To: Design office
Subject: Kick-off, large tripod binocular

Astronomy clubs and coastal observers want more light than a hand-held glass gives, seen with both eyes. We will offer a large binocular of the 25x100 class, used on a tripod. Plan on 3,000 a year.

**Optics**
- Clear aperture 100 mm, power 24 to 26, field at least 2.5 degrees, eye relief at least 12 mm.
- Eye spacing adjustable from 58 to 72 mm. It stays where it is set, and takes no more than 5 N m to change.
- Sharp from a star down to 30 m, in less than one turn of any control. Each eye is corrected separately, to 5 dioptres of short sight.
- The two images merge at every eye spacing. A service shop must be able to realign them without opening the body.

**Mounting**
- It fits the 1/4-20 UNC screw of a common tripod, with at least 7 mm of thread.
- The user can balance the load fore and aft over at least 100 mm. Locked by hand with 1 N m, the mount holds 80 N along the line of sight.

**Size and mass**
- With its mount attached and set to its narrowest, it goes into a case measuring 460 x 260 x 170 mm inside.
- 3.8 kg at most, since people carry it to the site with the tripod.

**Environment**
- Night use outdoors, in dew and drizzle: splash-proof to IP44.
- The optics stay in place through 30 g knocks in the case.

**Cost**
- Works cost no more than 450 euros, including glass.

We have our own lathes, machining centres, assembly hall and optical bench. Regular suppliers do sheet-metal work, forging, sand, investment and pressure casting, extrusion, plastics and rubber moulding, springs, plating, anodising, painting, optical glass and standard hardware.

Please come back with a layout, your reasons and an honest list of what it misses.

The designer's answer:

**Wide glass, narrow eyes**

The first conflict is geometric. A 100 mm lens in its cell is about 115 mm across, and the eyes may be 58 mm apart. Roof prisms leave each eyepiece in line with its objective, so the eyes could never come closer than 115 mm. Porro prisms move the axis sideways, and they also erect the image.

How far must they move it? If both halves fold about one hinge line, objective and eyepiece spacing keep a fixed ratio, and that ratio must exceed 116/58 = 2. I put the objective 81 mm from the hinge and the eyepiece 38.8 mm, a ratio of 2.09. The prisms therefore shift the axis by 42.2 mm, made of steps of 34 and 25 mm at right angles. With the eyepiece at the same radius, a shift of 29 mm would bring the objectives to 101 mm apart at that eye spacing, and they would collide.

The case sets the focal length. At 413 mm, a straight tube with dew shield and eyepiece would be about 490 mm long. Folded, the instrument is 410 mm, or 418 mm at nearest focus. A gentler 500 mm objective would show less colour, but adds 87 mm and makes 505 mm. I take 413 mm and a cemented doublet, and accept some colour on bright edges. An eyepiece of 16.6 mm gives 413/16.6 = 24.9x, and a 21.4 mm field stop gives 3.0 degrees.

The rear prism is 34 mm wide, for a cone of about 33 mm. Light from the edge of the field arrives some 7 mm off centre there, so the prism trims it, the 23.5 and 22 mm openings at the front prism trim more, and the edge darkens. Bigger prisms cost mass I don't have.

**Carrying it on the hinge line**

Only the hinge line stays put when the halves fold, so the mount belongs there. A bracket on the hinge gives one fixed balance point. Instead a 17.46 mm aluminium bar runs forward from the axle to two cuffs behind the objectives, and a post slides on it. With 36 N at the middle of a 200 mm span, the bar sags about 0.02 mm. The cuffs are fixed to the barrels and sit on its 10 mm front end, where the left one swings. They have 0.6 mm of end play at each face, so the front pivot guides the halves without pinching them.

The tubes hang below the hinge, which makes the load stable in roll but the post tall: the bar lies 112 mm above the foot. A fluted knob on an M10 stem presses an acetal slug onto the bar. At 1 N m it pushes with about 1/(0.2 x 0.010) = 500 N, and two faces at an assumed friction of 0.15 hold 150 N. The foot takes a brass insert, because a steel tripod screw would wear a thread in aluminium.

The hinge must hold a half of about 1.6 kg with its weight some 70 mm out: 1.6 x 9.81 x 0.07 = 1.1 N m. Two disc springs press the rear eyes against greased brass washers with 1,520 N. Two faces, friction 0.12 and a mean radius of 8.2 mm give 3 N m. A plain nut would lose its load with the first few hundredths of wear; these springs are pressed down 0.68 mm. The axle is pinned to the right housing, and the tube between the eyes is keyed to the axle, so only the washers slip and the nut is not worked loose.

**Keeping two images as one**

A centre wheel would move both eyepieces on a bridge. One dioptre is only 16.6²/1000 = 0.28 mm, and a bridge rocking 0.2 degrees over 38.8 mm already costs half of that. So each eyepiece focuses by itself. An object at 30 m needs 413²/(30,000 − 413) = 5.8 mm. A single-start thread of 3.5 mm pitch would take 1.6 turns; three starts give a lead of 10.5 mm and take 200 degrees. Objectives vary by 1% in focal length, so each gets a spacer from 0 to 8 mm, which leaves the 2.5 mm of inward travel to the user.

For alignment I could shift the objectives, but that disturbs their seals. I tilt the prisms instead. Both sit on one shelf, held by two springs of about 67 N on three cone-pointed screws in vee grooves. It has no play and returns to its place after a knock. Two of the screws are reached through plugged ports in the rear cover.

**Making 3,000**

The cost aim decides the bodies. A barrel turned from solid 113 mm bar would start at 4.7 kg of aluminium. Barrels, housings, cuffs, shelves and covers are therefore die-cast, in magnesium AZ91D to save mass, then machined at threads, bores and seats. Magnesium chips burn, so they are cut with sharp tools, kept dry and stored apart. Die casting asks for draft, even walls, mostly of 2 to 3 mm, and cores that pull straight. Both barrels come from one die. The barrel's inside gets 20 turned grooves, whose ribs catch grazing light.

Most round parts are turned from 6061 and anodised, which lets lens seats and threads be cut in one chucking. The axle is stainless 303. Straps are bent from spring strip, washers and foam gaskets cut from sheet, eyecups and coverings compression-moulded in EPDM. Glass, O-rings, disc springs, pins and screws are bought; the front prism is a stock size.

Assembly starts with the hinge: housings, washers, tube, axle, springs and nut. Then come bar, collar and post, the barrels, the cuffs and the loaded objective cells. Prisms are squared on their shelves and set in epoxy, and the shelves go in from the rear. Covers and eyepieces follow. Last come alignment, a nitrogen purge through the ports, and their plugs.

**What it meets and what it doesn't**

- Aperture: met, 100 mm with every spacer. With none, the lens sits close to the barrel and the beam is 97.3 mm wide at the barrel's mouth, so a 96 mm mouth would trim 1.3 mm off it. The mouth is turned to a taper, 97.4 mm wide at its front. That leaves 0.7 mm of wall under the first thread and 1.1 mm behind the last. A 30 g knock on the 0.75 kg front end, some 25 mm ahead, bends the barrel there with 5.5 N m: about 1 MPa, where magnesium yields at some 150.
- Power 24.9, field 3.0 degrees: met.
- Eye relief: estimated at 14 to 15.5 mm, to be tested. The fixed eyecup uses 10.5 mm of it, so spectacle wearers will lose field.
- Eye spacing: met, 56 to 76 mm. At the narrowest the cuffs clear each other by 0.9 mm.
- Holding and folding: 3 N m against 1.1, and up to 4.1 N m to fold against the weight. Met on assumed friction; to be tested. At 0.16 it would take 5.1 N m, over the 5 allowed, so the nut must be set by measured torque.
- Focus: met. The 7.5 mm outward reaches 23 m, and the 2.5 mm inward covers about 9 dioptres.
- Merging images: to be tested over the whole fold, once all play is added up: 0.08 mm round a lens tube alone is 17 minutes of arc at the eye. Realigning through the ports: met. Refitting a cover can shift the view by 0.05/16.6, or 10 minutes of arc, at the eye, so realignment must follow.
- Tripod thread: met, 13.5 mm.
- Balance travel: met, 154 mm at 58 mm eye spacing and about 135 mm at the narrowest, where the barrels stop the post.
- Holding 80 N: 150 N calculated, to be tested.
- Case: met, 418 x 233 x 152 mm at worst.
- Mass: not shown yet, 3.7 kg calculated against 3.8. The glass alone is 1.45 kg, the castings are 0.94, the objective cells 0.36 and the rest 0.95. With castings in A380 (1.40 kg) and thick-walled cells (0.52 kg) it would be 4.3 kg, half a kilogram over. So the castings are magnesium, a third lighter, and the cells are turned down to 109 mm round the lens and bored wider in front of it; 2.3 mm of wall remains at the lens seal. The 0.1 kg in hand must cover paint, grease and glue, which I haven't counted; they and the castings' tolerances must be. Magnesium costs more, bends more and needs sound paint against sea air. It also corrodes where it touches steel or brass, so machined faces need a conversion coating, which isn't in the model yet, and the axle and screws go in with grease or thread-lock. The brass washers may rub the coating off the hinge eyes, where only their grease then protects the magnesium. That stays open: the eyes need a tougher face, such as a bonded aluminium disc.
- IP44: to be tested. O-rings, a foam gasket squeezed by a third, and sealed threads are there for it.
- 30 g knocks: the rear strap's estimated 40 N on a 106 g prism is 38 g, and the front one's 22 N on 48 g is 47 g. The shelf's two springs, 134 N on a loaded shelf of about 0.18 kg, hold to 76 g along the line of sight. Sideways, 30 g puts some 44 N across a 45-degree vee loaded with 28 N: without friction the shelf climbs at about 19 g, so the springs must be stiffer. To be tested.
- Cost: not costed; the 450 euros need quotes and machining times before release. Die casting, the shared barrel, the stock front prism and bought hardware serve it.

Two habits the user must learn. The bar turns with the right half, so after a change of eye spacing the knob is loosened and the instrument levelled. And at the narrowest setting the cuffs hang 2 mm below the post's foot, so a wide tripod plate must stay behind them until the foot is drawn 3 mm taller, for which the case has room.

design.py (build123d, millimetres) builds the pieces and their assembly, and ends with product, the parts list, where each made piece names the folder of its shop programs. Its other words: bodies: what moves as one, the first standing still; joins: how the copies of a body hold; joints: a tree, each at 0 in the pose drawn; after: joints that move first; holds_by: the pair that keeps a setting, or hand, or load; stops: copies that meet at the end of a range; order: each copy with the way it comes from, and how far; show: about six seconds of the product at work; stands: false if it is held, hung or bolted down; mounted: what a wall, door or bench holds; comes_out: pulls right out; in_place: wound, tied or threaded where it sits; yearly: how many are made in a year; spec: the ratings, loads, sizes and flows of such a product; turn: leaves its place by turning. Part 1 of 2:

FILE: design.py
"""Giant 25x100 Porro binocular with individual focus, tripod bar and sliding post."""
from collections import namedtuple
from functools import cache
from math import acos, asin, atan2, copysign, cos, degrees, dist, hypot, radians, sin, sqrt, tan

from build123d import *

# Round pieces lie along their own z, which points to the eye. In a half, x runs from the hinge to the objective.
Thread = namedtuple("Thread", "d pitch start end")
Strap = namedtuple("Strap", "span w t")
Prism = namedtuple("Prism", "shift wide narrow roof groove strap")
Lens = namedtuple("Lens", "edge r_front r_rear")
RIGHT, LEFT = 1, -1
UP = (Align.CENTER, Align.CENTER, Align.MIN)
EDGE = 0.5  # edge break
RELIEF = 2  # width of a thread's relief groove
RUN = 0.05  # play of the pivots, off the shaft

# Porro prisms: the beam's offset, width at entry and exit, flat of the roof, depth of the groove, and the strap
# The rear one takes the whole 33 mm beam, and tapers to stay out of the beam that leaves for the eye
REAR_PRISM, FRONT_PRISM = Prism(34, 34, 26, 2.5, 3, Strap(33.4, 7, 0.46)), Prism(25, 25, 25, 1.8, 2.5, Strap(26.6, 4.6, 0.38))
PRISM_EDGE, PRISM_GROOVE_W = 0.5, 1
SHIFT, PRISM_ANGLE = hypot(REAR_PRISM.shift, FRONT_PRISM.shift), degrees(atan2(FRONT_PRISM.shift, REAR_PRISM.shift))

# The three axes of a half, from the hinge; each half hangs SPREAD off the plumb line
OBJECTIVE = (81, 0)
EYE = (OBJECTIVE[0] - SHIFT, 0)
CENTRE = (OBJECTIVE[0] - SHIFT / 2, 0)
CROSSING = (EYE[0] + FRONT_PRISM.shift ** 2 / SHIFT, FRONT_PRISM.shift * REAR_PRISM.shift / SHIFT)  # from prism to prism
SPREAD, SPREAD_MIN = 48, 46.2

# Objective: cemented crown (n 1.517) and flint (n 1.620), f 413, which focuses a star on the field stop
APERTURE, LENS_D, LENS_SEAT = 100, 102, 54.5
CROWN, FLINT = Lens(4.5, 189, -182), Lens(13, -182, -2500)
# Objectives are measured and paired; each gets the spacer, from none to 8 long in steps of 0.5, that takes up its 1 % of focal length
FOCUS_SPACER_L = 4
LENS_FRONT = LENS_SEAT - FOCUS_SPACER_L - CROWN.edge - FLINT.edge
CORD, GLAND_W, GLAND_DEPTH = 1.5, 2, 1.2  # O-rings at rest, squeezed by a fifth

# Objective cell with dew shield, and retaining ring
SHIELD_D, SHIELD_L, MOUTH_D, THROAT_D, THROAT_Z = 115, 49.5, 112.6, 109, 21
BAFFLE_COUNT, BAFFLE_Z, BAFFLE_PITCH, BAFFLE_W, BAFFLE_DEPTH = 16, 1.5, 1.2, 0.6, 0.5
SPIGOT_D, CELL_L = 109, 64
CELL_WAIST = [(SHIELD_D, THROAT_Z), (SPIGOT_D, 24), (SPIGOT_D, 44), (SHIELD_D, 47)]  # saves mass round the lens; the rim behind it clamps the cuff
RING_THREAD, RING_L = Thread(104, 1, THROAT_Z, 38), 5
CELL_THREAD = Thread(100, 1, LENS_SEAT, CELL_L)
WRENCH_W, WRENCH_DEPTH = 2, 1  # slots in the retaining rings

# Cuff: it finds its place on the pivot, the cell clamps it, and epoxy fills the gap round the spigot; the front pivot has end play
CUFF_D, CUFF_L, CUFF_BORE, CUFF_DRAFT = 116, 15, SPIGOT_D + 0.8, 2
CUFF_ARM, CUFF_ARM_T, CUFF_EYE_D = [(6, 7), (28, 18.5)], 13, 28.5
CUFF_LAP_D = CUFF_EYE_D + 0.6
CUFF_RIB, CUFF_POCKET, POCKET_DRAFT = 2.5, 10, 3
CUFF_X = SHIELD_L + CUFF_L / 2
PIVOT_D, PIVOT_GAP = 10, 0.6
FRONT_CAP_D, FRONT_CAP_T, FRONT_CAP_FACE_D = 28, 4.5, 22
FRONT_CAP_THREAD = Thread(6, 1, 2, 11)

# Barrel, from its front shoulder
BARREL_X, BARREL_L, FLANGE_D, FLANGE_T = SHIELD_L + CUFF_L, 154.5, 113, 1.5
WRAP_Z, WRAP_D, WAIST_D, SKIN = 8.5, 102.2, 74.2, 1
BARREL_WALL, BARREL_MOUTH, BARREL_EXIT = 2.6, 97.4, 59  # the mouth clears the beam even without a focus spacer
BARREL_FRONT, BARREL_REAR = Thread(100, 1, -9.5, -2), Thread(64, 1, BARREL_L + 2, BARREL_L + 10)
RIB_COUNT, RIB_Z, RIB_PITCH, RIB_GAP, RIB_DEPTH = 20, 2, 4.5, 3, 1

# Prism housing, from its front face; the outer sizes include the covering
HOUSING_X, HOUSING_L, TAIL_D, LIP_D, LIP_L = BARREL_X + BARREL_L, 128, 48.6, 75, 3
LOBE_R, CROWN_R, CROWN_ANGLE = 24, 32, 100
SHOULDER_Z, SHOULDER_R, CREASE, SLOPE = 56.5, 4, 40, 22
WALL, DRAFT = 2.2, 1.2
HOUSING_THREAD, CORE_D, CORE_L = Thread(64, 1, 0, 11), 62, 120
WINDOW_X, WINDOW_R = 27.3, 19.5  # where the covering leaves the hinge arms free
SEAM_W = 0.5  # the covering's seam on the underside
ARMS_Z, ARM_T, HINGE_EYE_D = (58, 106.5), 11.5, 22
HORN, ARM_TOP, ARM_BOTTOM, HEEL_R = (-2, 13), (27, 21.5), (27, -18), 18
SPOT, LAP_D = 0.5, 22.6  # faces of the hinge eyes
STRADDLE_D, STRADDLE_X = 63, -20  # the inner faces end in the arc of a side cutter
SPREAD_MAX = 180 - degrees(acos(HORN[0] / (LAP_D / 2)))
HOLLOW_X, HOLLOW_Y, HOLLOW_W, HOLLOW_T = -13, 1.8, 19, 4.2  # lightening slots behind the laps
FRONT_EYE_BORE, REAR_EYE_BORE = 12.5, 10.5
PIN_D, PIN_HOLE, PIN_L, PIN_ANGLE, PIN_OUT = 2.5, 2.48, 8, 70, 3.2  # pressed into the right front eye, it keys the axle
PIN_R = FRONT_EYE_BORE / 2 + 1.5 * PIN_D  # the wall to the bore is as thick as the pin
REGISTER, REGISTER_DEPTH = 2.7, 1.5  # inset and depth of the milled mouth that locates the cover

# Prism shelf
# Two springs hold it down on three push screws, whose cones stand in vee grooves: it has no play, and reseats after a knock.
# The first push screw is the pivot. The others are turned through ports in the cover, while sighting through the closed half:
SHELF_Z, SHELF_T, SHELF_INSET, SHELF_GAP = 90, 5, 4.4, 1
OPENINGS = [(OBJECTIVE, 34.5), (CROSSING, 23.5), (EYE, 22)]
PUSH_PADS, PULL_PADS = [(58.5, -16.4, 270), (84, 29, 50), (43.1, 32.6, 125)], [(49, -14, 270), (68, 33.5, 76)]  # x, y and the way to the wall
PAD_Z, PAD_L, PUSH_PAD_W, PULL_PAD_W, VEE_DEPTH = SHELF_Z - SHELF_GAP, 7, 5, 6, 1.2
ADJUSTER_D, PUSH_L, PULL_L, PULL_CLEAR, PULL_HOLE, CONE_TIP = 3, 8, 25, 3.4, 10.5, 0.4
COIL_D, COIL_WIRE, COIL_TURNS, COIL_FREE, COIL_FITTED = 5.5, 1, 5, 14, 11  # 67 N each, on a cluster of 0.18 kg

# Prism seats and straps
# The seats' play lets each pair be squared on a collimator, under its straps, until the image stands upright; epoxy then fills it.
SEAT_DEPTH, SEAT_PLAY = 2, 0.3
STRAP_BEND, STRAP_FOOT, STRAP_END, STRAP_CORNER, STRAP_SKEW = 4, 2.1, 2.3, 2, 6  # bends of 4 thicknesses; the foot before and beyond its screw
STRAP_FLAT, STRAP_TILT, STRAP_FREE = 6, 2, 6  # unloaded, the middle is bent STRAP_FREE degrees further: 40 N on the rear prism, 22 on the front one
STRAP_SCREW_D, STRAP_SCREW_L, STRAP_CLEAR = 2, 3, 2.2

# Rear cover, with a gasket of closed-cell foam that it squeezes by a third, and a sealing washer under each screw
COVER_T, COVER_OVER, GASKET_T, GASKET_GAP, GASKET_W = 5, 0.5, 1.5, 1, 3
COVER_LIP = REGISTER + RUN / 2  # inset of the milled lip that enters the housing
BOSSES, BOSS_D = [(67, -18.9), (34.2, 26.4), (92.2, 23.6)], 6
SCREW_D, SCREW_CLEAR, SCREW_L, SCREW_HOLE, HEAD_D, HEAD_DEPTH = 2.5, 2.9, 10, 7.5, 6.3, 2.6
COVER_POCKET, COVER_RIM, SEALING_WASHER = 2.2, 10, (6, 2.7, 0.5)
# After collimating, dry nitrogen is blown in at one port and out at the other, and both are plugged
PORTS, PORT_D, PORT_SCREW_L, PORT_WASHER = PUSH_PADS[1:], 3, 5, (7, 3.2, 0.5)

# Eyepiece, from the outside of the cover: f 16.6, so 25x, with a field of 3 degrees and 15 of eye relief
EYEPIECE_X = HOUSING_X + HOUSING_L + COVER_T
SLEEVE_D, BAND_D, BAND_Z, BAND_L, SLEEVE_BORE = 42, 47.5, 18, 7.5, 32.5
GUIDE_D, GUIDE_BORE, SLEEVE_L = 37.5, 34, 33.5  # the guide runs on under the focus ring, and keeps 11 of the tube at the nearest focus
SLEEVE_THREAD, SLEEVE_HELIX = Thread(36, 0.75, -COVER_T, -1.5), Thread(31.1, 3.5, 5, 12)
COVER_THREAD = SLEEVE_THREAD._replace(start=0, end=COVER_T)
STARTS, HELIX_DEPTH, HELIX_FLOOR, HELIX_ANGLE = 3, 1, 1.5, 30
FOCUS_IN, FOCUS_OUT = 2.5, 7.5  # from a star: a dioptre takes 0.28, an object at 25 m takes 6.9
LEAD = STARTS * SLEEVE_HELIX.pitch
TICK_COUNT, TICK_ANGLE, TICK_W, TICK_DEPTH, TICK_L = 7, 9.5, 1.2, 0.4, 3  # one tick a dioptre
TUBE_D, TUBE_L, TUBE_BORE = GUIDE_BORE - 0.08, 51.2, 23.5
TUBE_GLAND_D, TUBE_GLAND_Z, TUBE_SEAL_D = 31.35, 15.5, 31  # the sliding O-ring is greased and squeezed 12 %: the ring turns with 0.15 N m
TUBE_STEP = SLEEVE_HELIX.end + FOCUS_IN
TUBE_NOSE, TUBE_HELIX = Thread(27, 0.5, -6.7, -3.8), Thread(SLEEVE_HELIX.d - 0.2, SLEEVE_HELIX.pitch, SLEEVE_HELIX.start - FOCUS_OUT, 12)
TUBE_WAIST_D = TUBE_HELIX.d - 2 * HELIX_DEPTH - 0.2
STOP_RING_D, FIELD_STOP_D, FIELD_STOP_Z, FIELD_STOP_T = 32.2, 21.4, 15.3, 0.8
OCULAR_D, OCULAR_CLEAR, OCULAR_Z, SPACER_L = 28, 26.4, 17.3, 6
# Erfle type, a singlet between two cemented doublets: red and blue stay within 5 minutes of arc over the whole field
FIELD_FLINT, FIELD_LENS = Lens(11, -34, 22), Lens(1.5, 22, -21)  # n 1.805, V 25.4 and n 1.620, V 60.3
MIDDLE_LENS = Lens(1.5, 130, -130)  # n 1.713, V 53.8
EYE_LENS, EYE_FLINT = Lens(1.5, 20, -54), Lens(3, -54, 0)  # n 1.713, V 53.8 and n 1.805, V 25.4
MIDDLE_Z = OCULAR_Z + FIELD_FLINT.edge + FIELD_LENS.edge + SPACER_L
EYE_LENS_Z = MIDDLE_Z + MIDDLE_LENS.edge + SPACER_L
RETAINER_Z, RETAINER_BORE = EYE_LENS_Z + EYE_LENS.edge + EYE_FLINT.edge, 25
EYE_GLAND_Z = RETAINER_Z - (EYE_FLINT.edge + GLAND_W) / 2
TUBE_REAR = Thread(30, 0.5, EYE_GLAND_Z + GLAND_W, TUBE_L)
RETAINER_L, STOP_RING_THREAD = TUBE_L - RETAINER_Z, TUBE_NOSE._replace(end=TUBE_HELIX.start)
FOCUS_Z, FOCUS_W, FOCUS_L, FLUTE_COUNT, FLUTE_D, FLUTE_DEPTH = 28.3, 11, 17.7, 20, 2.4, 0.9
NECK_D, BEAD_D, BEAD_L, GRUB_D, GRUB_L, GRUB_COUNT, GRUB_Z = 40.6, 41.8, 1.5, 3, 4, 3, 13.5
GRUB_GROOVE_D, GRUB_GROOVE = 32.4, (FOCUS_Z + GRUB_Z - 1.55, FOCUS_Z + GRUB_Z + 1.55)
CUP_L, CUP_D, CUP_WALL = 19, 49, 1.8
CUP_HOLE, CUP_STRETCH = 34.5, 0.8

# Axle, from its head, with tube, collar and cap
# The nut squeezes the two rear eyes against the tube, which stands on the axle's step and is keyed to it; the front eyes have end play.
# 1,520 N on two greased washers give 3 N m of friction, against 1.1 N m from the weight of a half.
WASHER_D, WASHER_BORE, WASHER_T, SPRING_SEAT = 21, 10.6, 0.46, (20, 10.5, 2)
SPRING_D, SPRING_BORE, SPRING_T, SPRING_FREE, SPRING_FITTED = 20, 10.2, 1.1, 1.55, 1.21  # DIN 2093 A: two, rim to rim, give 0.68 of travel
SPACER_TUBE_D, SPACER_TUBE_L, SPACER_RING, AXLE_STEP = 17, 37, (21, 5), 11.5
KEY_D, KEY_L, KEY_Z, FLAT_R, FLAT_W = 4, 4, 16, 4.3, 6.35  # the tube's set screw and its flat on the axle
SLOT_W, SLOT_L, SLOT_FLOOR = PIN_D + RUN, 3, PIN_R - PIN_D / 2 - 0.3  # for the pin, open to the rim of the head
AXLE_X = HOUSING_X + ARMS_Z[1] + SPOT - WASHER_T - SPACER_TUBE_L - AXLE_STEP
HINGE_L = HOUSING_X + ARMS_Z[1] + ARM_T - SPOT - AXLE_X
NUT_AF, NUT_T, NUT_Z = 16, 5, HINGE_L + SPRING_SEAT[2] + 2 * SPRING_FITTED
SOCKET_D, SOCKET_L, SOCKET_BORE, SOCKET_DEPTH, AXLE_FACE_D = 22.5, 17, 14, 14.5, 22
SOCKET_THREAD, AXLE_THREAD = Thread(24, 1, -10, -4.5), Thread(10, 1, HINGE_L, NUT_Z + NUT_T + 5.3)
LOCK_D, LOCK_L, LOCK_Z = 4, 5, 4
DIMPLE_R, DIMPLE_DRAW = 5, 0.3  # the dimples lie ahead of the lock screws, whose cones so draw the bar's shoulder tight and square
REAR_CAP_D, REAR_CAP_L, SKIRT_D, SKIRT_L, DISH = 25, 11, 21.5, 8.4, (17, 1)
REAR_CAP_THREAD, REAR_CAP_HOLE = AXLE_THREAD._replace(start=0, end=6.9), 8.5
COLLAR_D, COLLAR_L, COLLAR_R, COLLAR_NOSE_D, COLLAR_NOSE_L, COLLAR_FLOOR = 28, 27, 1.5, 21, 10, 11.5
COLLAR_THREAD = Thread(24, 1, 18, COLLAR_L)
COLLAR_X = AXLE_X - SOCKET_L - COLLAR_FLOOR

# Bar of 11/16 inch stock, from its front end
BAR_D, BAR_BORE = 17.462, 17.6
BAR_SPIGOT_D = SOCKET_BORE - 0.03
BAR_PIVOT_L = CUFF_ARM_T + 2 * PIVOT_GAP
BAR_X = CUFF_X - BAR_PIVOT_L / 2
BAR_STEP = AXLE_X - SOCKET_L - BAR_X
BAR_L, BAR_THREAD, BAR_HOLE = BAR_STEP + SOCKET_DEPTH - 0.5, Thread(6, 1, 0, 13), 16

# Post, from its foot, and knob, from the underside of its head
HINGE_Z = SHIELD_D / 2 + OBJECTIVE[0] * cos(radians(SPREAD))
POST_X, POST_D, POST_H, POST_STEP, STEM_D = 201.5, 26, 132, 87, 20
FOOT_D, FOOT_H = 28, 12
POST_THREAD = Thread(10, 1.5, HINGE_Z + BAR_BORE / 2, POST_H)
INSERT_D, INSERT_SEAT, INSERT_HOLE = 15, 2.5, 18  # the insert's flange is sunk, so that the foot seats on the tripod
INSERT_THREAD = Thread(12, 1.25, INSERT_SEAT + RELIEF, 14)
TRIPOD_THREAD = Thread(6.35, 1.27, EDGE, INSERT_THREAD.end)  # 1/4-20 UNC tripod socket
KNOB_D, KNOB_T, KNOB_Z, KNOB_NECK_D, GRIP_COUNT, GRIP_R, GRIP_DEPTH = 44, 10, 139, 8, 12, 6.5, 1.1
SLUG_D, SLUG_T = 8.3, 1.5  # rides on the bar under the knob's stem
KNOB_THREAD = Thread(10, 1.5, HINGE_Z + BAR_D / 2 + SLUG_T - KNOB_Z, -6)


def rod(d, z0, z1, mode=Mode.ADD):
    with Locations((0, 0, z0)):
        Cylinder(d / 2, z1 - z0, align=UP, mode=mode)


def bore(d, z0, z1):
    rod(d, z0, z1, Mode.SUBTRACT)


def turned(*corners, mode=Mode.ADD):
    """Revolves a half section about z; its corners are (diameter, z)."""
    with BuildSketch(Plane.XZ) as half:
        Polygon(*[(d / 2, z) for d, z in corners], align=None)
    revolve(half.sketch, Axis.Z, mode=mode)


def rims(piece, *circles):
    """The round edges at these (diameter, z)."""
    found = piece.edges().filter_by(GeomType.CIRCLE)
    return [e for e in found if any(dist((2 * e.radius, e.arc_center.Z), c) < 0.01 for c in circles)]


def root_d(thread):
    """Diameter of the relief behind an outside thread."""
    return thread.d - 1.4 * thread.pitch


def polar(centre, radius, angle):
    return centre[0] + radius * cos(radians(angle)), centre[1] + radius * sin(radians(angle))


def handed(shape, side):
    return shape if side == RIGHT else shape.mirror(Plane.XZ)


def placed(side, x, y, z=0, angle=0):
    return Location((x, side * y, z), (0, 0, side * angle))


# ---- Objective end ----
def baffles():
    """Diameter and front edge of each fine groove in the dew shield."""
    starts = [BAFFLE_Z + k * BAFFLE_PITCH for k in range(BAFFLE_COUNT)]
    return [(MOUTH_D + (THROAT_D - MOUTH_D) * z / THROAT_Z + 2 * BAFFLE_DEPTH, z) for z in starts]


def make_objective_cell():
    with BuildPart() as cell:
        turned((0, 0), (SHIELD_D, 0), *CELL_WAIST, (SHIELD_D, SHIELD_L), (0, SHIELD_L))
        rod(SPIGOT_D, SHIELD_L, CELL_L)
        turned((0, 0), (MOUTH_D, 0), (THROAT_D, THROAT_Z), (0, THROAT_Z), mode=Mode.SUBTRACT)
        for d, z in baffles():
            bore(d, z, z + BAFFLE_W)
        bore(RING_THREAD.d, RING_THREAD.start, RING_THREAD.end)
        bore(LENS_D + 2 * GLAND_DEPTH, RING_THREAD.end, RING_THREAD.end + GLAND_W)
        bore(LENS_D + 0.1, 0, LENS_SEAT)
        bore(CELL_THREAD.d, LENS_SEAT, CELL_L)
        chamfer(rims(cell, (SHIELD_D, 0), (SHIELD_D, SHIELD_L), (SPIGOT_D, CELL_L)), 0.3)
    return cell.part


def slotted_ring(d, inside, length):
    """A threaded ring with two wrench slots in the face at z = 0."""
    with BuildPart() as ring:
        rod(d, 0, length)
        bore(inside, 0, length)
        chamfer(rims(ring, (d, 0), (d, length)), EDGE)
        Box(WRENCH_W, d, WRENCH_DEPTH, align=UP, mode=Mode.SUBTRACT)
    return ring.part


def make_retaining_ring():
    return slotted_ring(RING_THREAD.d, APERTURE, RING_L)


def make_focus_spacer():
    return make_ring(LENS_D, APERTURE, FOCUS_SPACER_L)


def make_lens(d, clear, edge, r_front, r_rear):
    """A lens with flat ground rims, the front one on z = 0. A radius above 0 is centred toward the eye; 0 is flat."""
    with BuildPart() as lens:
        with BuildSketch(Plane.XZ):
            with BuildLine():
                Polyline((clear / 2, 0), (d / 2, 0), (d / 2, edge), (clear / 2, edge))
                poles = []
                for z, r in ((0, r_front), (edge, r_rear)):
                    if r:
                        poles.append((0, z - r + copysign(sqrt(r * r - clear * clear / 4), r)))
                        TangentArc(poles[-1], (clear / 2, z), tangent=(1, 0))
                    else:
                        poles.append((0, z))
                        Line(poles[-1], (clear / 2, z))
                Line(*poles)
            make_face()
        revolve(axis=Axis.Z)
    return lens.part


def cuff_hollows(side):
    # The lap for the other eye, and a pocket in the back of the arm
    with BuildPart() as hollows:
        turned(*[(d, side * z) for d, z in ((0, -PIVOT_GAP / 2), (CUFF_LAP_D, -PIVOT_GAP / 2), (CUFF_LAP_D + 0.6, CUFF_L / 2), (0, CUFF_L / 2))])
        with BuildSketch(Plane.XY.offset(CUFF_L / 2)) as pocket:
            Polygon(*[(x, CUFF_RIB - y) for x, y in CUFF_ARM], *[(x, y - CUFF_RIB) for x, y in CUFF_ARM[::-1]], align=None)
            Circle(CUFF_LAP_D / 2 + CUFF_RIB, mode=Mode.SUBTRACT)
            with Locations(OBJECTIVE):
                Circle(CUFF_D / 2, mode=Mode.SUBTRACT)
            fillet(pocket.vertices(), 1.5)
        floor = extrude(amount=-CUFF_POCKET, taper=POCKET_DRAFT).edges().group_by(Axis.Z)[0]
        fillet(floor, 0.6)
    return hollows.solids()


def cuff_casting(side):
    """The right cuff has its eye in front, the left one behind."""
    with BuildPart() as cuff:
        with BuildSketch() as arm:
            Polygon(*[(x, -y) for x, y in CUFF_ARM], *CUFF_ARM[::-1], align=None)
        extrude(arm.sketch, CUFF_ARM_T / 2, both=True, taper=CUFF_DRAFT)
        with BuildSketch(Plane.XY.offset(-side * PIVOT_GAP / 2)):
            Circle(CUFF_EYE_D / 2)
        extrude(amount=-side * (CUFF_ARM_T - PIVOT_GAP) / 2, taper=CUFF_DRAFT)
        add(cuff_hollows(side), mode=Mode.SUBTRACT)
        with BuildSketch() as ring, Locations(OBJECTIVE):
            Circle(CUFF_D / 2)
        extrude(ring.sketch, CUFF_L / 2, both=True, taper=CUFF_DRAFT)
        with BuildSketch() as opening, Locations(OBJECTIVE):
            Circle(CUFF_BORE / 2)
        extrude(opening.sketch, CUFF_L / 2, both=True, taper=-CUFF_DRAFT, mode=Mode.SUBTRACT)
    return cuff.part

def make_cuff(side):
    with BuildPart() as cuff:
        add(cuff_casting(side))
        Hole(PIVOT_D / 2)
    return cuff.part


def make_right_cuff():
    return make_cuff(RIGHT)


def make_left_cuff():
    return make_cuff(LEFT)


def barrel_d(z, inset=0):
    return WRAP_D + (WAIST_D - WRAP_D) * (z - WRAP_Z) / (BARREL_L - WRAP_Z) - 2 * inset


def barrel_bore():
    """The cast inside of the barrel, from front to rear."""
    wall = SKIN + BARREL_WALL
    return [(BARREL_MOUTH, BARREL_FRONT.start), (barrel_d(WRAP_Z, wall), WRAP_Z), (barrel_d(BARREL_L - 5, wall), BARREL_L - 5),
            (BARREL_EXIT + 0.6, BARREL_L - 1), (BARREL_EXIT, BARREL_REAR.end)]


def rib_grooves():
    """Diameter and front edge of each groove between the ribs that trap grazing light."""
    starts = [RIB_Z + k * RIB_PITCH for k in range(RIB_COUNT)]
    return [(barrel_d(z + RIB_GAP / 2, SKIN + BARREL_WALL - RIB_DEPTH), z) for z in starts]

def make_barrel():
    with BuildPart() as barrel:
        turned((0, 0), (FLANGE_D, 0), (FLANGE_D, FLANGE_T), (WRAP_D + 0.4, WRAP_Z), (barrel_d(WRAP_Z, SKIN), WRAP_Z),
               (barrel_d(BARREL_L, SKIN), BARREL_L), (0, BARREL_L))
        for thread, shoulder in ((BARREL_FRONT, 0), (BARREL_REAR, BARREL_L)):
            rod(thread.d, thread.start, thread.end)
            rod(root_d(thread), *sorted((thread.start, shoulder)))
        turned((0, BARREL_FRONT.start), *barrel_bore(), (0, BARREL_REAR.end), mode=Mode.SUBTRACT)
        for d, z in rib_grooves():
            bore(d, z, z + RIB_GAP)
        chamfer(rims(barrel, (BARREL_FRONT.d, BARREL_FRONT.start), (BARREL_REAR.d, BARREL_REAR.end)), 0.7)
    return barrel.part


def make_barrel_covering():
    # Its leather grain is left to the mould's texture
    front, rear = WRAP_Z + 0.5, BARREL_L - 0.7
    with BuildPart() as covering:
        turned(*[(barrel_d(z, inset), z) for z, inset in ((front, SKIN), (front, 0), (rear, 0), (rear, SKIN))])
    return covering.part


# ---- Prism housing ----
def body_outline(inset):
    """The pear-shaped section of the right housing, inset from the outside of its covering."""
    back_r = LOBE_R + SHIFT / 2
    crown = polar(CENTRE, back_r - CROWN_R, CROWN_ANGLE)
    flank = degrees(atan2(crown[1], crown[0] - EYE[0]) + acos((LOBE_R - CROWN_R) / dist(crown, EYE)))
    with BuildSketch() as outline:
        with BuildLine():
            outer = CenterArc(OBJECTIVE, LOBE_R - inset, 270, 90)
            CenterArc(CENTRE, back_r - inset, 0, CROWN_ANGLE)
            top = CenterArc(crown, CROWN_R - inset, CROWN_ANGLE, flank - CROWN_ANGLE)
            inner = CenterArc(EYE, LOBE_R - inset, flank, 270 - flank)
            Line(top @ 1, inner @ 0)
            Line(inner @ 1, outer @ 0)
        make_face()
    return outline.sketch


@cache
def prism_box(inset, taper=0):
    """The box round the prisms; its shoulder falls away toward the crown."""
    lean, fall = tan(radians(DRAFT)), tan(radians(SLOPE)) / sqrt(2)
    upper, lower = (Plane((0, 0, SHOULDER_Z), z_dir=(0, way * lean, 1)).offset(inset) for way in (-1, 1))
    slope = Plane((*polar((0, 0), CREASE, 45), SHOULDER_Z), z_dir=(-fall, -fall, 1)).offset(inset)
    with BuildPart() as box:
        extrude(Pos(0, 0, HOUSING_L) * body_outline(inset), HOUSING_L - SHOULDER_Z + 2, dir=(0, 0, -1), taper=taper)
        split(bisect_by=upper, keep=Keep.TOP)
        split(bisect_by=slope, keep=Keep.TOP)
        if not taper:
            fillet(box.edges().filter_by(GeomType.LINE).filter_by(lambda e: e.bounding_box().size.Z < 2).sort_by(SortBy.LENGTH)[-1], 2 * SHOULDER_R - inset)
            fillet(box.edges().filter_by(GeomType.ELLIPSE).sort_by(SortBy.LENGTH)[-1], SHOULDER_R - inset)
        split(bisect_by=lower, keep=Keep.TOP)
        if taper:
            fillet(box.edges().filter_by(lambda e: e.bounding_box().max.Z < SHELF_Z), 1.5)
    return box.part


def cone_d(z, inset=0):
    return WAIST_D + (TAIL_D - WAIST_D) * z / HOUSING_L - 2 * inset


@cache
def nose_cone(inset):
    with BuildPart() as cone, Locations(OBJECTIVE):
        Cone(cone_d(0, inset) / 2, cone_d(HOUSING_L, inset) / 2, HOUSING_L, align=UP)
    return cone.part


@cache
def hinge_arms():
    """The horns meet when the halves are fully open, the heels when they are closed."""
    taper = ARM_TOP[1] * 2 * tan(radians(DRAFT))
    with BuildPart() as arm:
        with BuildSketch():
            Circle(HINGE_EYE_D / 2)
            Polygon((0, 0), polar((0, 0), HEEL_R, -SPREAD_MIN), ARM_BOTTOM, ARM_TOP, HORN, (HORN[0], 0), align=None)
        extrude(amount=ARM_T)
        with BuildSketch(Plane.YZ):
            Polygon((0, 0), (2 * ARM_TOP[1], taper), (2 * ARM_TOP[1], ARM_T - taper), (0, ARM_T),
                    (-2 * ARM_TOP[1], ARM_T - taper), (-2 * ARM_TOP[1], taper), align=None)
        extrude(amount=2 * ARM_TOP[0], both=True, mode=Mode.INTERSECT)
    return [Pos(0, 0, z) * arm.part for z in ARMS_Z]


@cache
def housing_outside():
    with BuildPart() as outside:
        add([nose_cone(SKIN), prism_box(SKIN), *hinge_arms()])
        with Locations(OBJECTIVE):
            rod(LIP_D, 0, LIP_L)
    return outside.part


@cache
def nose_room():
    # The light's way through the nose
    with BuildPart() as room:
        add(nose_cone(SKIN + WALL))
        with BuildSketch(), Locations(OBJECTIVE):
            Circle(CORE_D / 2)
        extrude(amount=CORE_L, taper=DRAFT, mode=Mode.INTERSECT)
    return room.part


def at_pads(side, pads, z=0):
    """The places of these pads; each x points to the wall."""
    return [placed(side, x, y, z, angle) for x, y, angle in pads]


def make_pad(width, vee):
    height = PAD_Z - SHOULDER_Z
    with BuildPart() as pad:
        with BuildSketch(Plane.XY.offset(SHOULDER_Z)):
            SlotCenterPoint((PAD_L / 2, 0), (0, 0), width + 2 * height * tan(radians(DRAFT)))
        extrude(amount=height, taper=DRAFT)
        if vee:
            with BuildSketch(Plane.YZ):
                Polygon((0, PAD_Z - VEE_DEPTH), (VEE_DEPTH, PAD_Z), (-VEE_DEPTH, PAD_Z), align=None)
            extrude(amount=2 * PAD_L, both=True, mode=Mode.SUBTRACT)
    return pad.part


@cache
def prism_room():
    # The room for the cluster, with pads for the shelf's screws and three bosses for the cover
    pads = [place * make_pad(PUSH_PAD_W, vee=True) for place in at_pads(RIGHT, PUSH_PADS)]
    pads += [place * make_pad(PULL_PAD_W, vee=False) for place in at_pads(RIGHT, PULL_PADS)]
    with BuildPart() as room:
        add(prism_box(SKIN + WALL, DRAFT))
        add(pads, mode=Mode.SUBTRACT)
        with Locations(*[(*boss, SHOULDER_Z) for boss in BOSSES]):
            height = HOUSING_L - SHOULDER_Z
            Cone(BOSS_D / 2 + height * tan(radians(DRAFT)), BOSS_D / 2, height, align=UP, mode=Mode.SUBTRACT)
    return room.part


def eye_faces(side):
    """z of the four faces of the hinge eyes, front to rear: the right eyes lie outside the left ones."""
    lap = (ARM_T + WASHER_T) / 2
    outer, inner = (SPOT, lap) if side == RIGHT else (lap, SPOT)
    return ARMS_Z[0] + outer, ARMS_Z[0] + ARM_T - inner, ARMS_Z[1] + inner, ARMS_Z[1] + ARM_T - outer


def arm_hollows(side, height=HOLLOW_T):
    """The slots run from the hinge's side to the wall of the box, each beside its eye."""
    with BuildPart() as hollows:
        with BuildSketch(Plane.YZ.offset(HOLLOW_X)):
            with Locations(*[(HOLLOW_Y, z + ARM_T / 2 + way * height / 2) for z, way in zip(ARMS_Z, (side, -side))]):
                RectangleRounded(HOLLOW_W, height, 1.2)
        extrude(amount=ARM_TOP[0] - HOLLOW_X, taper=1)
        add(prism_box(SKIN), mode=Mode.SUBTRACT)
    return hollows.part


def make_housing(side):
    first, second, third, fourth = eye_faces(side)
    ledge = HOUSING_L - REGISTER_DEPTH
    mouth = extrude(Pos(0, 0, ledge) * body_outline(REGISTER), REGISTER_DEPTH, dir=(0, 0, 1))
    with BuildPart() as housing:
        add(handed(housing_outside(), side))
        add([handed(room, side) for room in (nose_room(), prism_room(), arm_hollows(side), mouth)], mode=Mode.SUBTRACT)
        with Locations(OBJECTIVE):
            bore(HOUSING_THREAD.d, 0, HOUSING_THREAD.end)
            bore(HOUSING_THREAD.d + 0.4, HOUSING_THREAD.end, HOUSING_THREAD.end + RELIEF)
        bore(LAP_D, ARMS_Z[0] - 1, first)
        bore(LAP_D, fourth, HOUSING_L)
        with Locations((STRADDLE_X, 0)):
            bore(STRADDLE_D, second, third)
        bore(FRONT_EYE_BORE, first, second)
        bore(REAR_EYE_BORE, third, fourth)
        if side == RIGHT:
            with Locations(polar((0, 0), PIN_R, PIN_ANGLE)):
                bore(PIN_HOLE, first, second)
        with Locations(*at_pads(side, PULL_PADS)):
            bore(ADJUSTER_D, PAD_Z - PULL_HOLE, PAD_Z)
        with Locations(*[placed(side, *boss) for boss in BOSSES]):
            bore(SCREW_D, ledge - SCREW_HOLE, ledge)
    return housing.part


def make_right_housing():
    return make_housing(RIGHT)


def make_left_housing():
    return make_housing(LEFT)


@cache
def covering_gaps():
    with BuildPart() as gaps:
        with Locations((WINDOW_X, 0, SHOULDER_Z - 1)):
            Box(WINDOW_X, 4 * LOBE_R, HOUSING_L - SHOULDER_Z + 1, align=(Align.MAX, Align.CENTER, Align.MIN))
        with Locations(EYE):
            bore(2 * WINDOW_R, 0, HOUSING_L)
        with Locations(OBJECTIVE):
            Box(SEAM_W, WAIST_D, HOUSING_L, align=(Align.CENTER, Align.MAX, Align.MIN))
    return gaps.part


@cache
def make_right_covering():
    # Wrapped round the housing and glued; its leather grain is left to the mould's texture
    with BuildPart() as covering:
        add([nose_cone(0), prism_box(0)])
        add([nose_cone(SKIN), prism_box(SKIN), covering_gaps()], mode=Mode.SUBTRACT)
        split(bisect_by=Plane.XY.offset(LIP_L), keep=Keep.TOP)
    return covering.part


def make_left_covering():
    return handed(make_right_covering(), LEFT)


def make_gasket():
    with BuildPart() as gasket:
        with BuildSketch():
            add(body_outline(REGISTER - GASKET_W))
            add(body_outline(REGISTER), mode=Mode.SUBTRACT)
        extrude(amount=GASKET_T)
    return gasket.part


@cache
def cover_pocket():
    # The hollow inside the lip, round the boss for the eyepiece
    bottom = -REGISTER_DEPTH - 1
    with BuildPart() as pocket:
        extrude(Pos(0, 0, bottom) * body_outline(COVER_RIM), COVER_POCKET - bottom, dir=(0, 0, 1), taper=POCKET_DRAFT)
        fillet(pocket.edges().group_by(Axis.Z)[-1], 1)
        with Locations(EYE):
            Cone(SLEEVE_D / 2, SLEEVE_D / 2 + 0.2, COVER_POCKET, align=UP, mode=Mode.SUBTRACT)
        with Locations((*EYE, bottom)):
            Cone(COVER_THREAD.d / 2 + 0.7, COVER_THREAD.d / 2 + 0.5, -bottom, align=UP)
    return pocket.part


@cache
def cover_plate():
    with BuildPart() as plate:
        extrude(Pos(0, 0, GASKET_GAP) * body_outline(-COVER_OVER), COVER_T - GASKET_GAP, dir=(0, 0, 1), taper=2)
        fillet(plate.edges().group_by(Axis.Z)[-1], 1.2)
    return plate.part


def make_cover(side):
    """Its lip fits the housing's mouth and bears on the ledge and bosses there, which limit the gasket's squeeze."""
    lip = extrude(Pos(0, 0, -REGISTER_DEPTH) * body_outline(COVER_LIP), REGISTER_DEPTH + GASKET_GAP, dir=(0, 0, 1))
    with BuildPart() as cover:
        add([handed(cover_plate(), side), handed(lip, side)])
        add(handed(cover_pocket(), side), mode=Mode.SUBTRACT)
        with Locations(EYE):
            Hole(SLEEVE_THREAD.d / 2)
        with Locations(*[placed(side, *boss, COVER_T) for boss in BOSSES]):
            CounterBoreHole(SCREW_CLEAR / 2, HEAD_D / 2, HEAD_DEPTH)
        with Locations(*at_pads(side, PORTS)):
            Hole(PORT_D / 2)
    return cover.part


def make_right_cover():
    return make_cover(RIGHT)


def make_left_cover():
    return make_cover(LEFT)


# ---- Prism cluster ----
def prism_seats(side):
    """Each prism and its place on the shelf: x runs along it, to its wide end, and z up its roof."""
    rear = placed(side, *polar(OBJECTIVE, REAR_PRISM.shift / 2, 180 - PRISM_ANGLE), SHELF_T - SEAT_DEPTH, -PRISM_ANGLE)
    front = placed(side, *polar(EYE, FRONT_PRISM.shift / 2, 90 - PRISM_ANGLE), SEAT_DEPTH, 90 - PRISM_ANGLE) * Rot(180, 0, 0)
    return {REAR_PRISM: rear, FRONT_PRISM: front}


def strap_seat(side, prism):
    return prism_seats(side)[prism] * Location((0, 0, SEAT_DEPTH), (0, 0, 90 + side * STRAP_SKEW * (1 if prism == REAR_PRISM else -1)))


def strap_reach(strap):
    """From the middle of a strap to its screw."""
    return strap.span / 2 + (1 + STRAP_BEND) * strap.t + STRAP_FOOT


def strap_screws(side):
    return [strap_seat(side, prism) * Pos(way * strap_reach(prism.strap), 0, prism.strap.t) for prism in prism_seats(side) for way in (1, -1)]


def prism_corners(prism, play=0):
    """Where the flanks meet the round ends, anticlockwise from the wide end."""
    angle = 90 + degrees(asin((prism.wide - prism.narrow) / 2 / prism.shift))
    wide, narrow = (polar((way * prism.shift / 2, 0), (d + play) / 2, angle) for way, d in ((1, prism.wide), (-1, prism.narrow)))
    return [(wide[0], -wide[1]), wide, narrow, (narrow[0], -narrow[1])]


def prism_outline(prism, play=0):
    a, b, c, d = prism_corners(prism, play)
    with BuildSketch() as outline:
        with BuildLine():
            ThreePointArc(a, ((prism.shift + prism.wide + play) / 2, 0), b)
            Line(b, c)
            ThreePointArc(c, (-(prism.shift + prism.narrow + play) / 2, 0), d)
            Line(d, a)
        make_face()
    return outline.sketch


def prism_height(prism):
    return PRISM_EDGE + prism.shift - prism.roof / 2


@cache
def shelf_plate():
    with BuildPart() as plate:
        extrude(body_outline(SHELF_INSET), SHELF_T, dir=(0, 0, 1), taper=2)
        with Locations(*BOSSES):
            Cone(BOSS_D / 2 + 1.2, BOSS_D / 2 + 1.4, SHELF_T, align=UP, mode=Mode.SUBTRACT)
    return plate.part


def make_shelf(side):
    with BuildPart() as shelf:
        add(handed(shelf_plate(), side))
        for prism, seat in prism_seats(side).items():
            with BuildSketch(Plane(seat)):
                add(prism_outline(prism, SEAT_PLAY))
            extrude(amount=SEAT_DEPTH, mode=Mode.SUBTRACT)
        for at, d in OPENINGS:
            with Locations(placed(side, *at)):
                bore(d, 0, SHELF_T)
        for places, d in ((at_pads(side, PULL_PADS), PULL_CLEAR), (at_pads(side, PUSH_PADS), ADJUSTER_D), (strap_screws(side), STRAP_SCREW_D)):
            with Locations(*places):
                Hole(d / 2)
    return shelf.part


def make_right_shelf():
    return make_shelf(RIGHT)


def make_left_shelf():
    return make_shelf(LEFT)


def make_shelf_spring():
    return make_ring(COIL_D, COIL_D - 2 * COIL_WIRE, COIL_FITTED)


def make_prism(prism):
    with BuildPart() as block:
        with BuildSketch(Plane.XZ):
            slope = [(prism.shift, 0), (prism.shift, PRISM_EDGE), (prism.roof / 2, prism_height(prism))]
            Polygon(*slope, *[(-x, z) for x, z in slope[::-1]], align=None)
        extrude(amount=prism.wide / 2, both=True)
        extrude(prism_outline(prism), prism_height(prism), dir=(0, 0, 1), mode=Mode.INTERSECT)
        Box(PRISM_GROOVE_W, prism.wide, prism.groove, align=UP, mode=Mode.SUBTRACT)
    return block.part


def strap_line(prism):
    """The middle of the strip as fitted, from the prism's roof to the end of the foot."""
    span, _, t = prism.strap
    leg, roof = (span + t) / 2, prism_height(prism) - SEAT_DEPTH + t / 2
    shoulder = roof + (leg - STRAP_FLAT / 2) * tan(radians(STRAP_TILT))
    return [(STRAP_FLAT / 2, roof), (leg, shoulder), (leg, t / 2), (strap_reach(prism.strap) + STRAP_END, t / 2)]


def make_strap(prism):
    """A hat of spring strip whose sunken middle presses on the roof."""
    line, (_, w, t) = strap_line(prism), prism.strap
    with BuildPart() as strap:
        with BuildSketch(Plane.XZ):
            with BuildLine():
                FilletPolyline(*[(-x, z) for x, z in line[::-1]], *line, radius=(STRAP_BEND + 0.5) * t)
            trace(line_width=t)
        extrude(amount=w / 2, both=True)
        upright = strap.edges().filter_by(Axis.Z).group_by(Axis.X)
        fillet(upright[0] + upright[-1], STRAP_CORNER)
        with GridLocations(2 * strap_reach(prism.strap), 0, 2, 1):
            bore(STRAP_CLEAR, 0, t)
    return strap.part


def make_rear_strap():
    return make_strap(REAR_PRISM)


def make_front_strap():
    return make_strap(FRONT_PRISM)


# ---- Eyepiece ----
def helicoid(thread, inside):
    """A ring with the three-start trapezoidal focusing thread; the grooves of the sleeve face the teeth of the tube."""
    way = -1 if inside else 1
    floor = thread.d / 2 - HELIX_DEPTH * (not inside)
    mouth, flare = floor + way * 1.2 * HELIX_DEPTH, 1.2 * HELIX_DEPTH * tan(radians(HELIX_ANGLE / 2))
    with BuildPart() as groove:
        with BuildSketch(Plane.XZ):
            Polygon((floor, -HELIX_FLOOR / 2), (mouth, -HELIX_FLOOR / 2 - flare), (mouth, HELIX_FLOOR / 2 + flare), (floor, HELIX_FLOOR / 2), align=None)
        with BuildLine():
            Helix(LEAD, LEAD, floor)
        sweep(is_frenet=True)
    with BuildPart() as ring:
        rod(SLEEVE_BORE if inside else thread.d, thread.start, thread.end)
        bore(thread.d - 2 * HELIX_DEPTH if inside else OCULAR_CLEAR, thread.start, thread.end)
        for k in range(-STARTS - 1, 2 * STARTS):
            add(Pos(0, 0, (k + inside / 2) * thread.pitch) * groove.part, mode=Mode.SUBTRACT)
    return ring.part


def make_sleeve():
    with BuildPart() as sleeve:
        rod(SLEEVE_THREAD.d, SLEEVE_THREAD.start, SLEEVE_THREAD.end)
        rod(root_d(SLEEVE_THREAD), SLEEVE_THREAD.end, 0)
        rod(SLEEVE_D, 0, BAND_Z)
        rod(GUIDE_D, BAND_Z, SLEEVE_L)
        Hole(SLEEVE_BORE / 2)
        bore(GUIDE_BORE, SLEEVE_HELIX.end, SLEEVE_L)
        chamfer(rims(sleeve, (SLEEVE_THREAD.d, SLEEVE_THREAD.start), (GUIDE_BORE, SLEEVE_L)), EDGE)
        add(helicoid(SLEEVE_HELIX, True))
    return sleeve.part


def make_scale_ring():
    """Turned until its ticks are on top, and glued, once the sleeve is tight in the cover."""
    with BuildPart() as ring:
        rod(BAND_D, 0, BAND_L)
        Hole((GUIDE_D + 0.1) / 2)
        chamfer(rims(ring, (BAND_D, 0), (GUIDE_D + 0.1, 0)), EDGE)
        with PolarLocations((BAND_D + TICK_W) / 2 - TICK_DEPTH, TICK_COUNT, -TICK_ANGLE * (TICK_COUNT - 1) / 2, TICK_ANGLE * TICK_COUNT):
            bore(TICK_W, BAND_L - TICK_L, BAND_L)
    return ring.part

def make_lens_tube():
    """Carries the field stop and three lens groups, and runs in the sleeve's three-start thread."""
    with BuildPart() as tube:
        rod(TUBE_NOSE.d, TUBE_NOSE.start, TUBE_NOSE.end)
        rod(root_d(TUBE_NOSE), TUBE_NOSE.end, TUBE_HELIX.start)
        rod(TUBE_WAIST_D, TUBE_HELIX.start, TUBE_STEP)
        rod(TUBE_D, TUBE_STEP, TUBE_GLAND_Z)
        rod(TUBE_GLAND_D, TUBE_GLAND_Z, TUBE_GLAND_Z + GLAND_W)
        rod(TUBE_D, TUBE_GLAND_Z + GLAND_W, GRUB_GROOVE[0])
        rod(GRUB_GROOVE_D, *GRUB_GROOVE)
        rod(TUBE_D, GRUB_GROOVE[1], TUBE_L)
        bore(TUBE_BORE, TUBE_NOSE.start, FIELD_STOP_Z - FIELD_STOP_T)
        bore(FIELD_STOP_D, 0, FIELD_STOP_Z)
        bore(OCULAR_CLEAR, FIELD_STOP_Z, OCULAR_Z)
        bore(OCULAR_D + 0.1, OCULAR_Z, TUBE_L)
        bore(OCULAR_D + 2 * GLAND_DEPTH, EYE_GLAND_Z, TUBE_REAR.start)
        bore(TUBE_REAR.d, TUBE_REAR.start, TUBE_L)
        chamfer(rims(tube, (TUBE_NOSE.d, TUBE_NOSE.start), (TUBE_D, TUBE_L)), 0.4)
        add(helicoid(TUBE_HELIX, False))
    return tube.part


def make_stop_ring():
    with BuildPart() as ring:
        rod(STOP_RING_D, TUBE_NOSE.start, TUBE_HELIX.start)
        Hole(TUBE_NOSE.d / 2)
        chamfer(rims(ring, (STOP_RING_D, TUBE_NOSE.start), (STOP_RING_D, TUBE_HELIX.start)), 0.3)
    return ring.part

def make_ring(d, inside, length):
    with BuildPart() as ring:
        rod(d, 0, length)
        bore(inside, 0, length)
    return ring.part


def make_lens_spacer():
    return make_ring(OCULAR_D, OCULAR_CLEAR, SPACER_L)


def make_lens_retainer():
    return slotted_ring(TUBE_REAR.d, RETAINER_BORE, RETAINER_L)


def grub_screws():
    return [Rot(0, 0, 360 * k / GRUB_COUNT) * Pos(GRUB_GROOVE_D / 2 + GRUB_L, 0, GRUB_Z) * Rot(0, 90, 0) for k in range(GRUB_COUNT)]


def make_focus_ring():
    with BuildPart() as ring:
        rod(BAND_D, 0, FOCUS_W)
        rod(NECK_D, FOCUS_W, FOCUS_L)
        rod(BEAD_D, FOCUS_L - BEAD_L, FOCUS_L)
        bore(GUIDE_BORE, 0, FOCUS_L)
        bore(GUIDE_D + 0.6, 0, SLEEVE_L - BAND_Z - BAND_L)
        chamfer(rims(ring, (BAND_D, 0), (BAND_D, FOCUS_W), (BEAD_D, FOCUS_L)), 0.4)
        with PolarLocations((BAND_D + FLUTE_D) / 2 - FLUTE_DEPTH, FLUTE_COUNT, 180 / FLUTE_COUNT):
            bore(FLUTE_D, 0, FOCUS_W)
        with Locations(((BAND_D + TICK_W) / 2 - TICK_DEPTH, 0)):
            bore(TICK_W, 0, TICK_L)  # index
        with Locations(*grub_screws()):
            bore(GRUB_D, -GRUB_L - 1, 1)
    return ring.part


def eyecup_inside():
    """From the grip, which is stretched over the focus ring, to the hole for the lens tube."""
    seat, neck, bead = FOCUS_L - FOCUS_W, NECK_D - CUP_STRETCH, BEAD_D - CUP_STRETCH
    return [(neck, 0), (neck, seat - BEAD_L), (bead, seat - BEAD_L), (bead, seat), (CUP_HOLE, seat)]


def make_eyecup():
    floor = FOCUS_L - FOCUS_W + CUP_WALL
    with BuildPart() as cup:
        with BuildSketch(Plane.XZ) as half:
            with BuildLine():
                Polyline((BAND_D / 2 - CUP_WALL, floor), (CUP_HOLE / 2, floor), *[(d / 2, z) for d, z in eyecup_inside()[::-1]], (BAND_D / 2, 0), (BAND_D / 2, floor))
                for inset in (0, CUP_WALL):
                    TangentArc((BAND_D / 2 - inset, floor), (CUP_D / 2 - inset, CUP_L), tangent=(0, 1))
                Line((CUP_D / 2, CUP_L), (CUP_D / 2 - CUP_WALL, CUP_L))
            make_face()
            fillet(half.vertices().group_by(Axis.Y)[-1], 0.7)
        revolve(axis=Axis.Z)
    return cup.part


# ---- Hinge, bar and post ----
def lock_screws():
    return [Rot(0, 0, angle) * Pos(DIMPLE_R + DIMPLE_DRAW + CONE_TIP / 2 + LOCK_L, 0, LOCK_Z - SOCKET_L) * Rot(0, 90, 0) for angle in (90, 270)]


def tube_screw():
    return Pos(FLAT_R + KEY_L, 0, KEY_Z) * Rot(0, 90, 0)


def make_axle():
    # Its head is the socket for the bar, and a pin ties it to the right housing
    with BuildPart() as axle:
        lead_in = (SOCKET_THREAD.d - SOCKET_D) / 2
        turned((0, -SOCKET_L), (SOCKET_D, -SOCKET_L), (SOCKET_D, SOCKET_THREAD.start), (SOCKET_THREAD.d, SOCKET_THREAD.start + lead_in),
               (SOCKET_THREAD.d, SOCKET_THREAD.end), (0, SOCKET_THREAD.end))
        rod(AXLE_FACE_D, SOCKET_THREAD.end, 0)
        rod(FRONT_EYE_BORE - RUN, 0, AXLE_STEP)
        turned((0, 0), (REAR_EYE_BORE - RUN, 0), (REAR_EYE_BORE - RUN, HINGE_L - 0.5), (AXLE_THREAD.d, HINGE_L), (AXLE_THREAD.d, AXLE_THREAD.end), (0, AXLE_THREAD.end))
        chamfer(rims(axle, (SOCKET_THREAD.d, SOCKET_THREAD.end), (AXLE_THREAD.d, AXLE_THREAD.end)), 0.7)
        bore(SOCKET_BORE, -SOCKET_L, SOCKET_DEPTH - SOCKET_L)
        chamfer(rims(axle, (FRONT_EYE_BORE - RUN, AXLE_STEP), (SOCKET_BORE, -SOCKET_L)), 0.3)
        with Locations(*lock_screws()):
            bore(LOCK_D, -LOCK_L, 1)
        with BuildSketch(Plane.YZ.offset(SLOT_FLOOR)):
            SlotCenterToCenter(2 * SLOT_L, SLOT_W, rotation=90)
        extrude(amount=SOCKET_D / 2, mode=Mode.SUBTRACT)
        with Locations((FLAT_R, 0, AXLE_STEP + KEY_Z)):
            Box(REAR_EYE_BORE, REAR_EYE_BORE, FLAT_W, align=(Align.MIN, Align.CENTER, Align.CENTER), mode=Mode.SUBTRACT)
    return axle.part


def make_hinge_tube():
    with BuildPart() as tube:
        rod(SPACER_TUBE_D, 0, SPACER_TUBE_L)
        rod(SPACER_RING[0], SPACER_TUBE_L - SPACER_RING[1], SPACER_TUBE_L)
        Hole(WASHER_BORE / 2)
        chamfer(rims(tube, (SPACER_RING[0], SPACER_TUBE_L - SPACER_RING[1]), (SPACER_RING[0], SPACER_TUBE_L)), 0.3)
        chamfer(rims(tube, (WASHER_BORE, 0)), 0.2)  # clears the corner of the axle's step
        with Locations(tube_screw()):
            bore(KEY_D, -KEY_L, 1)
    return tube.part


def make_washer():
    return make_ring(WASHER_D, WASHER_BORE, WASHER_T)


def make_rear_cap():
    # Covers the greased springs, and jams against the tension nut
    with BuildPart() as cap:
        rod(REAR_CAP_D, -SKIRT_L, REAR_CAP_L)
        bore(SKIRT_D, -SKIRT_L, 0)
        bore(REAR_CAP_THREAD.d, 0, REAR_CAP_HOLE)
        bore(DISH[0], REAR_CAP_L - DISH[1], REAR_CAP_L)
        chamfer(rims(cap, (REAR_CAP_D, REAR_CAP_L)), 1)
    return cap.part


def make_collar():
    """Covers the socket and its lock screws."""
    with BuildPart() as collar:
        rod(COLLAR_NOSE_D, 0, COLLAR_NOSE_L)
        rod(COLLAR_D, COLLAR_NOSE_L, COLLAR_L)
        Hole(BAR_BORE / 2)
        bore(SOCKET_D + 0.4, COLLAR_FLOOR, COLLAR_L)
        bore(COLLAR_THREAD.d + 0.3, COLLAR_THREAD.start - RELIEF, COLLAR_THREAD.start)
        bore(COLLAR_THREAD.d, COLLAR_THREAD.start, COLLAR_L)
        chamfer(rims(collar, (COLLAR_NOSE_D, 0), (COLLAR_D, COLLAR_L)), 0.7)
        fillet(rims(collar, (COLLAR_D, COLLAR_NOSE_L)), COLLAR_R)
    return collar.part


def make_bar():
    with BuildPart() as bar:
        rod(PIVOT_D - RUN, 0, BAR_PIVOT_L)
        rod(BAR_D, BAR_PIVOT_L, BAR_STEP)
        rod(BAR_SPIGOT_D, BAR_STEP, BAR_L)
        chamfer(rims(bar, (PIVOT_D - RUN, 0), (BAR_SPIGOT_D, BAR_L)), EDGE)
        bore(BAR_THREAD.d, 0, BAR_HOLE)
        with PolarLocations(DIMPLE_R, 2, 90), Locations(Pos(0, 0, BAR_STEP + LOCK_Z - DIMPLE_DRAW) * Rot(0, 90, 0)):
            Cone(0, LOCK_Z - 1, LOCK_Z - 1, align=UP, mode=Mode.SUBTRACT)  # dimples for the lock screws
    return bar.part


def make_front_cap():
    with BuildPart() as cap:
        rod(FRONT_CAP_D, EDGE - FRONT_CAP_T, 0)
        rod(FRONT_CAP_FACE_D, -FRONT_CAP_T, 0)
        rod(root_d(FRONT_CAP_THREAD), 0, FRONT_CAP_THREAD.start)
        rod(FRONT_CAP_THREAD.d, FRONT_CAP_THREAD.start, FRONT_CAP_THREAD.end)
        chamfer(rims(cap, (FRONT_CAP_D, EDGE - FRONT_CAP_T)), 1.2)
        chamfer(rims(cap, (FRONT_CAP_THREAD.d, FRONT_CAP_THREAD.end)), 0.7)
    return cap.part


def post_waist():
    return [(FOOT_D, FOOT_H), (STEM_D, FOOT_H + FOOT_D - STEM_D), (STEM_D, POST_STEP - (POST_D - STEM_D) / 2), (POST_D, POST_STEP)]


def make_post():
    with BuildPart() as post:
        turned((0, 0), (FOOT_D, 0), *post_waist(), (POST_D, POST_H), (0, POST_H))
        chamfer(rims(post, (POST_D, POST_H), (FOOT_D, 0)), EDGE)
        bore(INSERT_D + 0.5, 0, INSERT_SEAT)
        bore(INSERT_THREAD.d, 0, INSERT_HOLE)
        bore(POST_THREAD.d, HINGE_Z, POST_H)
        with Locations(Pos(0, 0, HINGE_Z) * Rot(0, 90, 0)):
            Hole(BAR_BORE / 2)
    return post.part


def make_tripod_insert():
    with BuildPart() as insert:
        rod(INSERT_D, TRIPOD_THREAD.start, INSERT_SEAT)
        rod(root_d(INSERT_THREAD), INSERT_SEAT, INSERT_THREAD.start)
        rod(INSERT_THREAD.d, INSERT_THREAD.start, INSERT_THREAD.end)
        Hole(TRIPOD_THREAD.d / 2)
        chamfer(rims(insert, (INSERT_THREAD.d, INSERT_THREAD.end)), 0.8)
    return insert.part
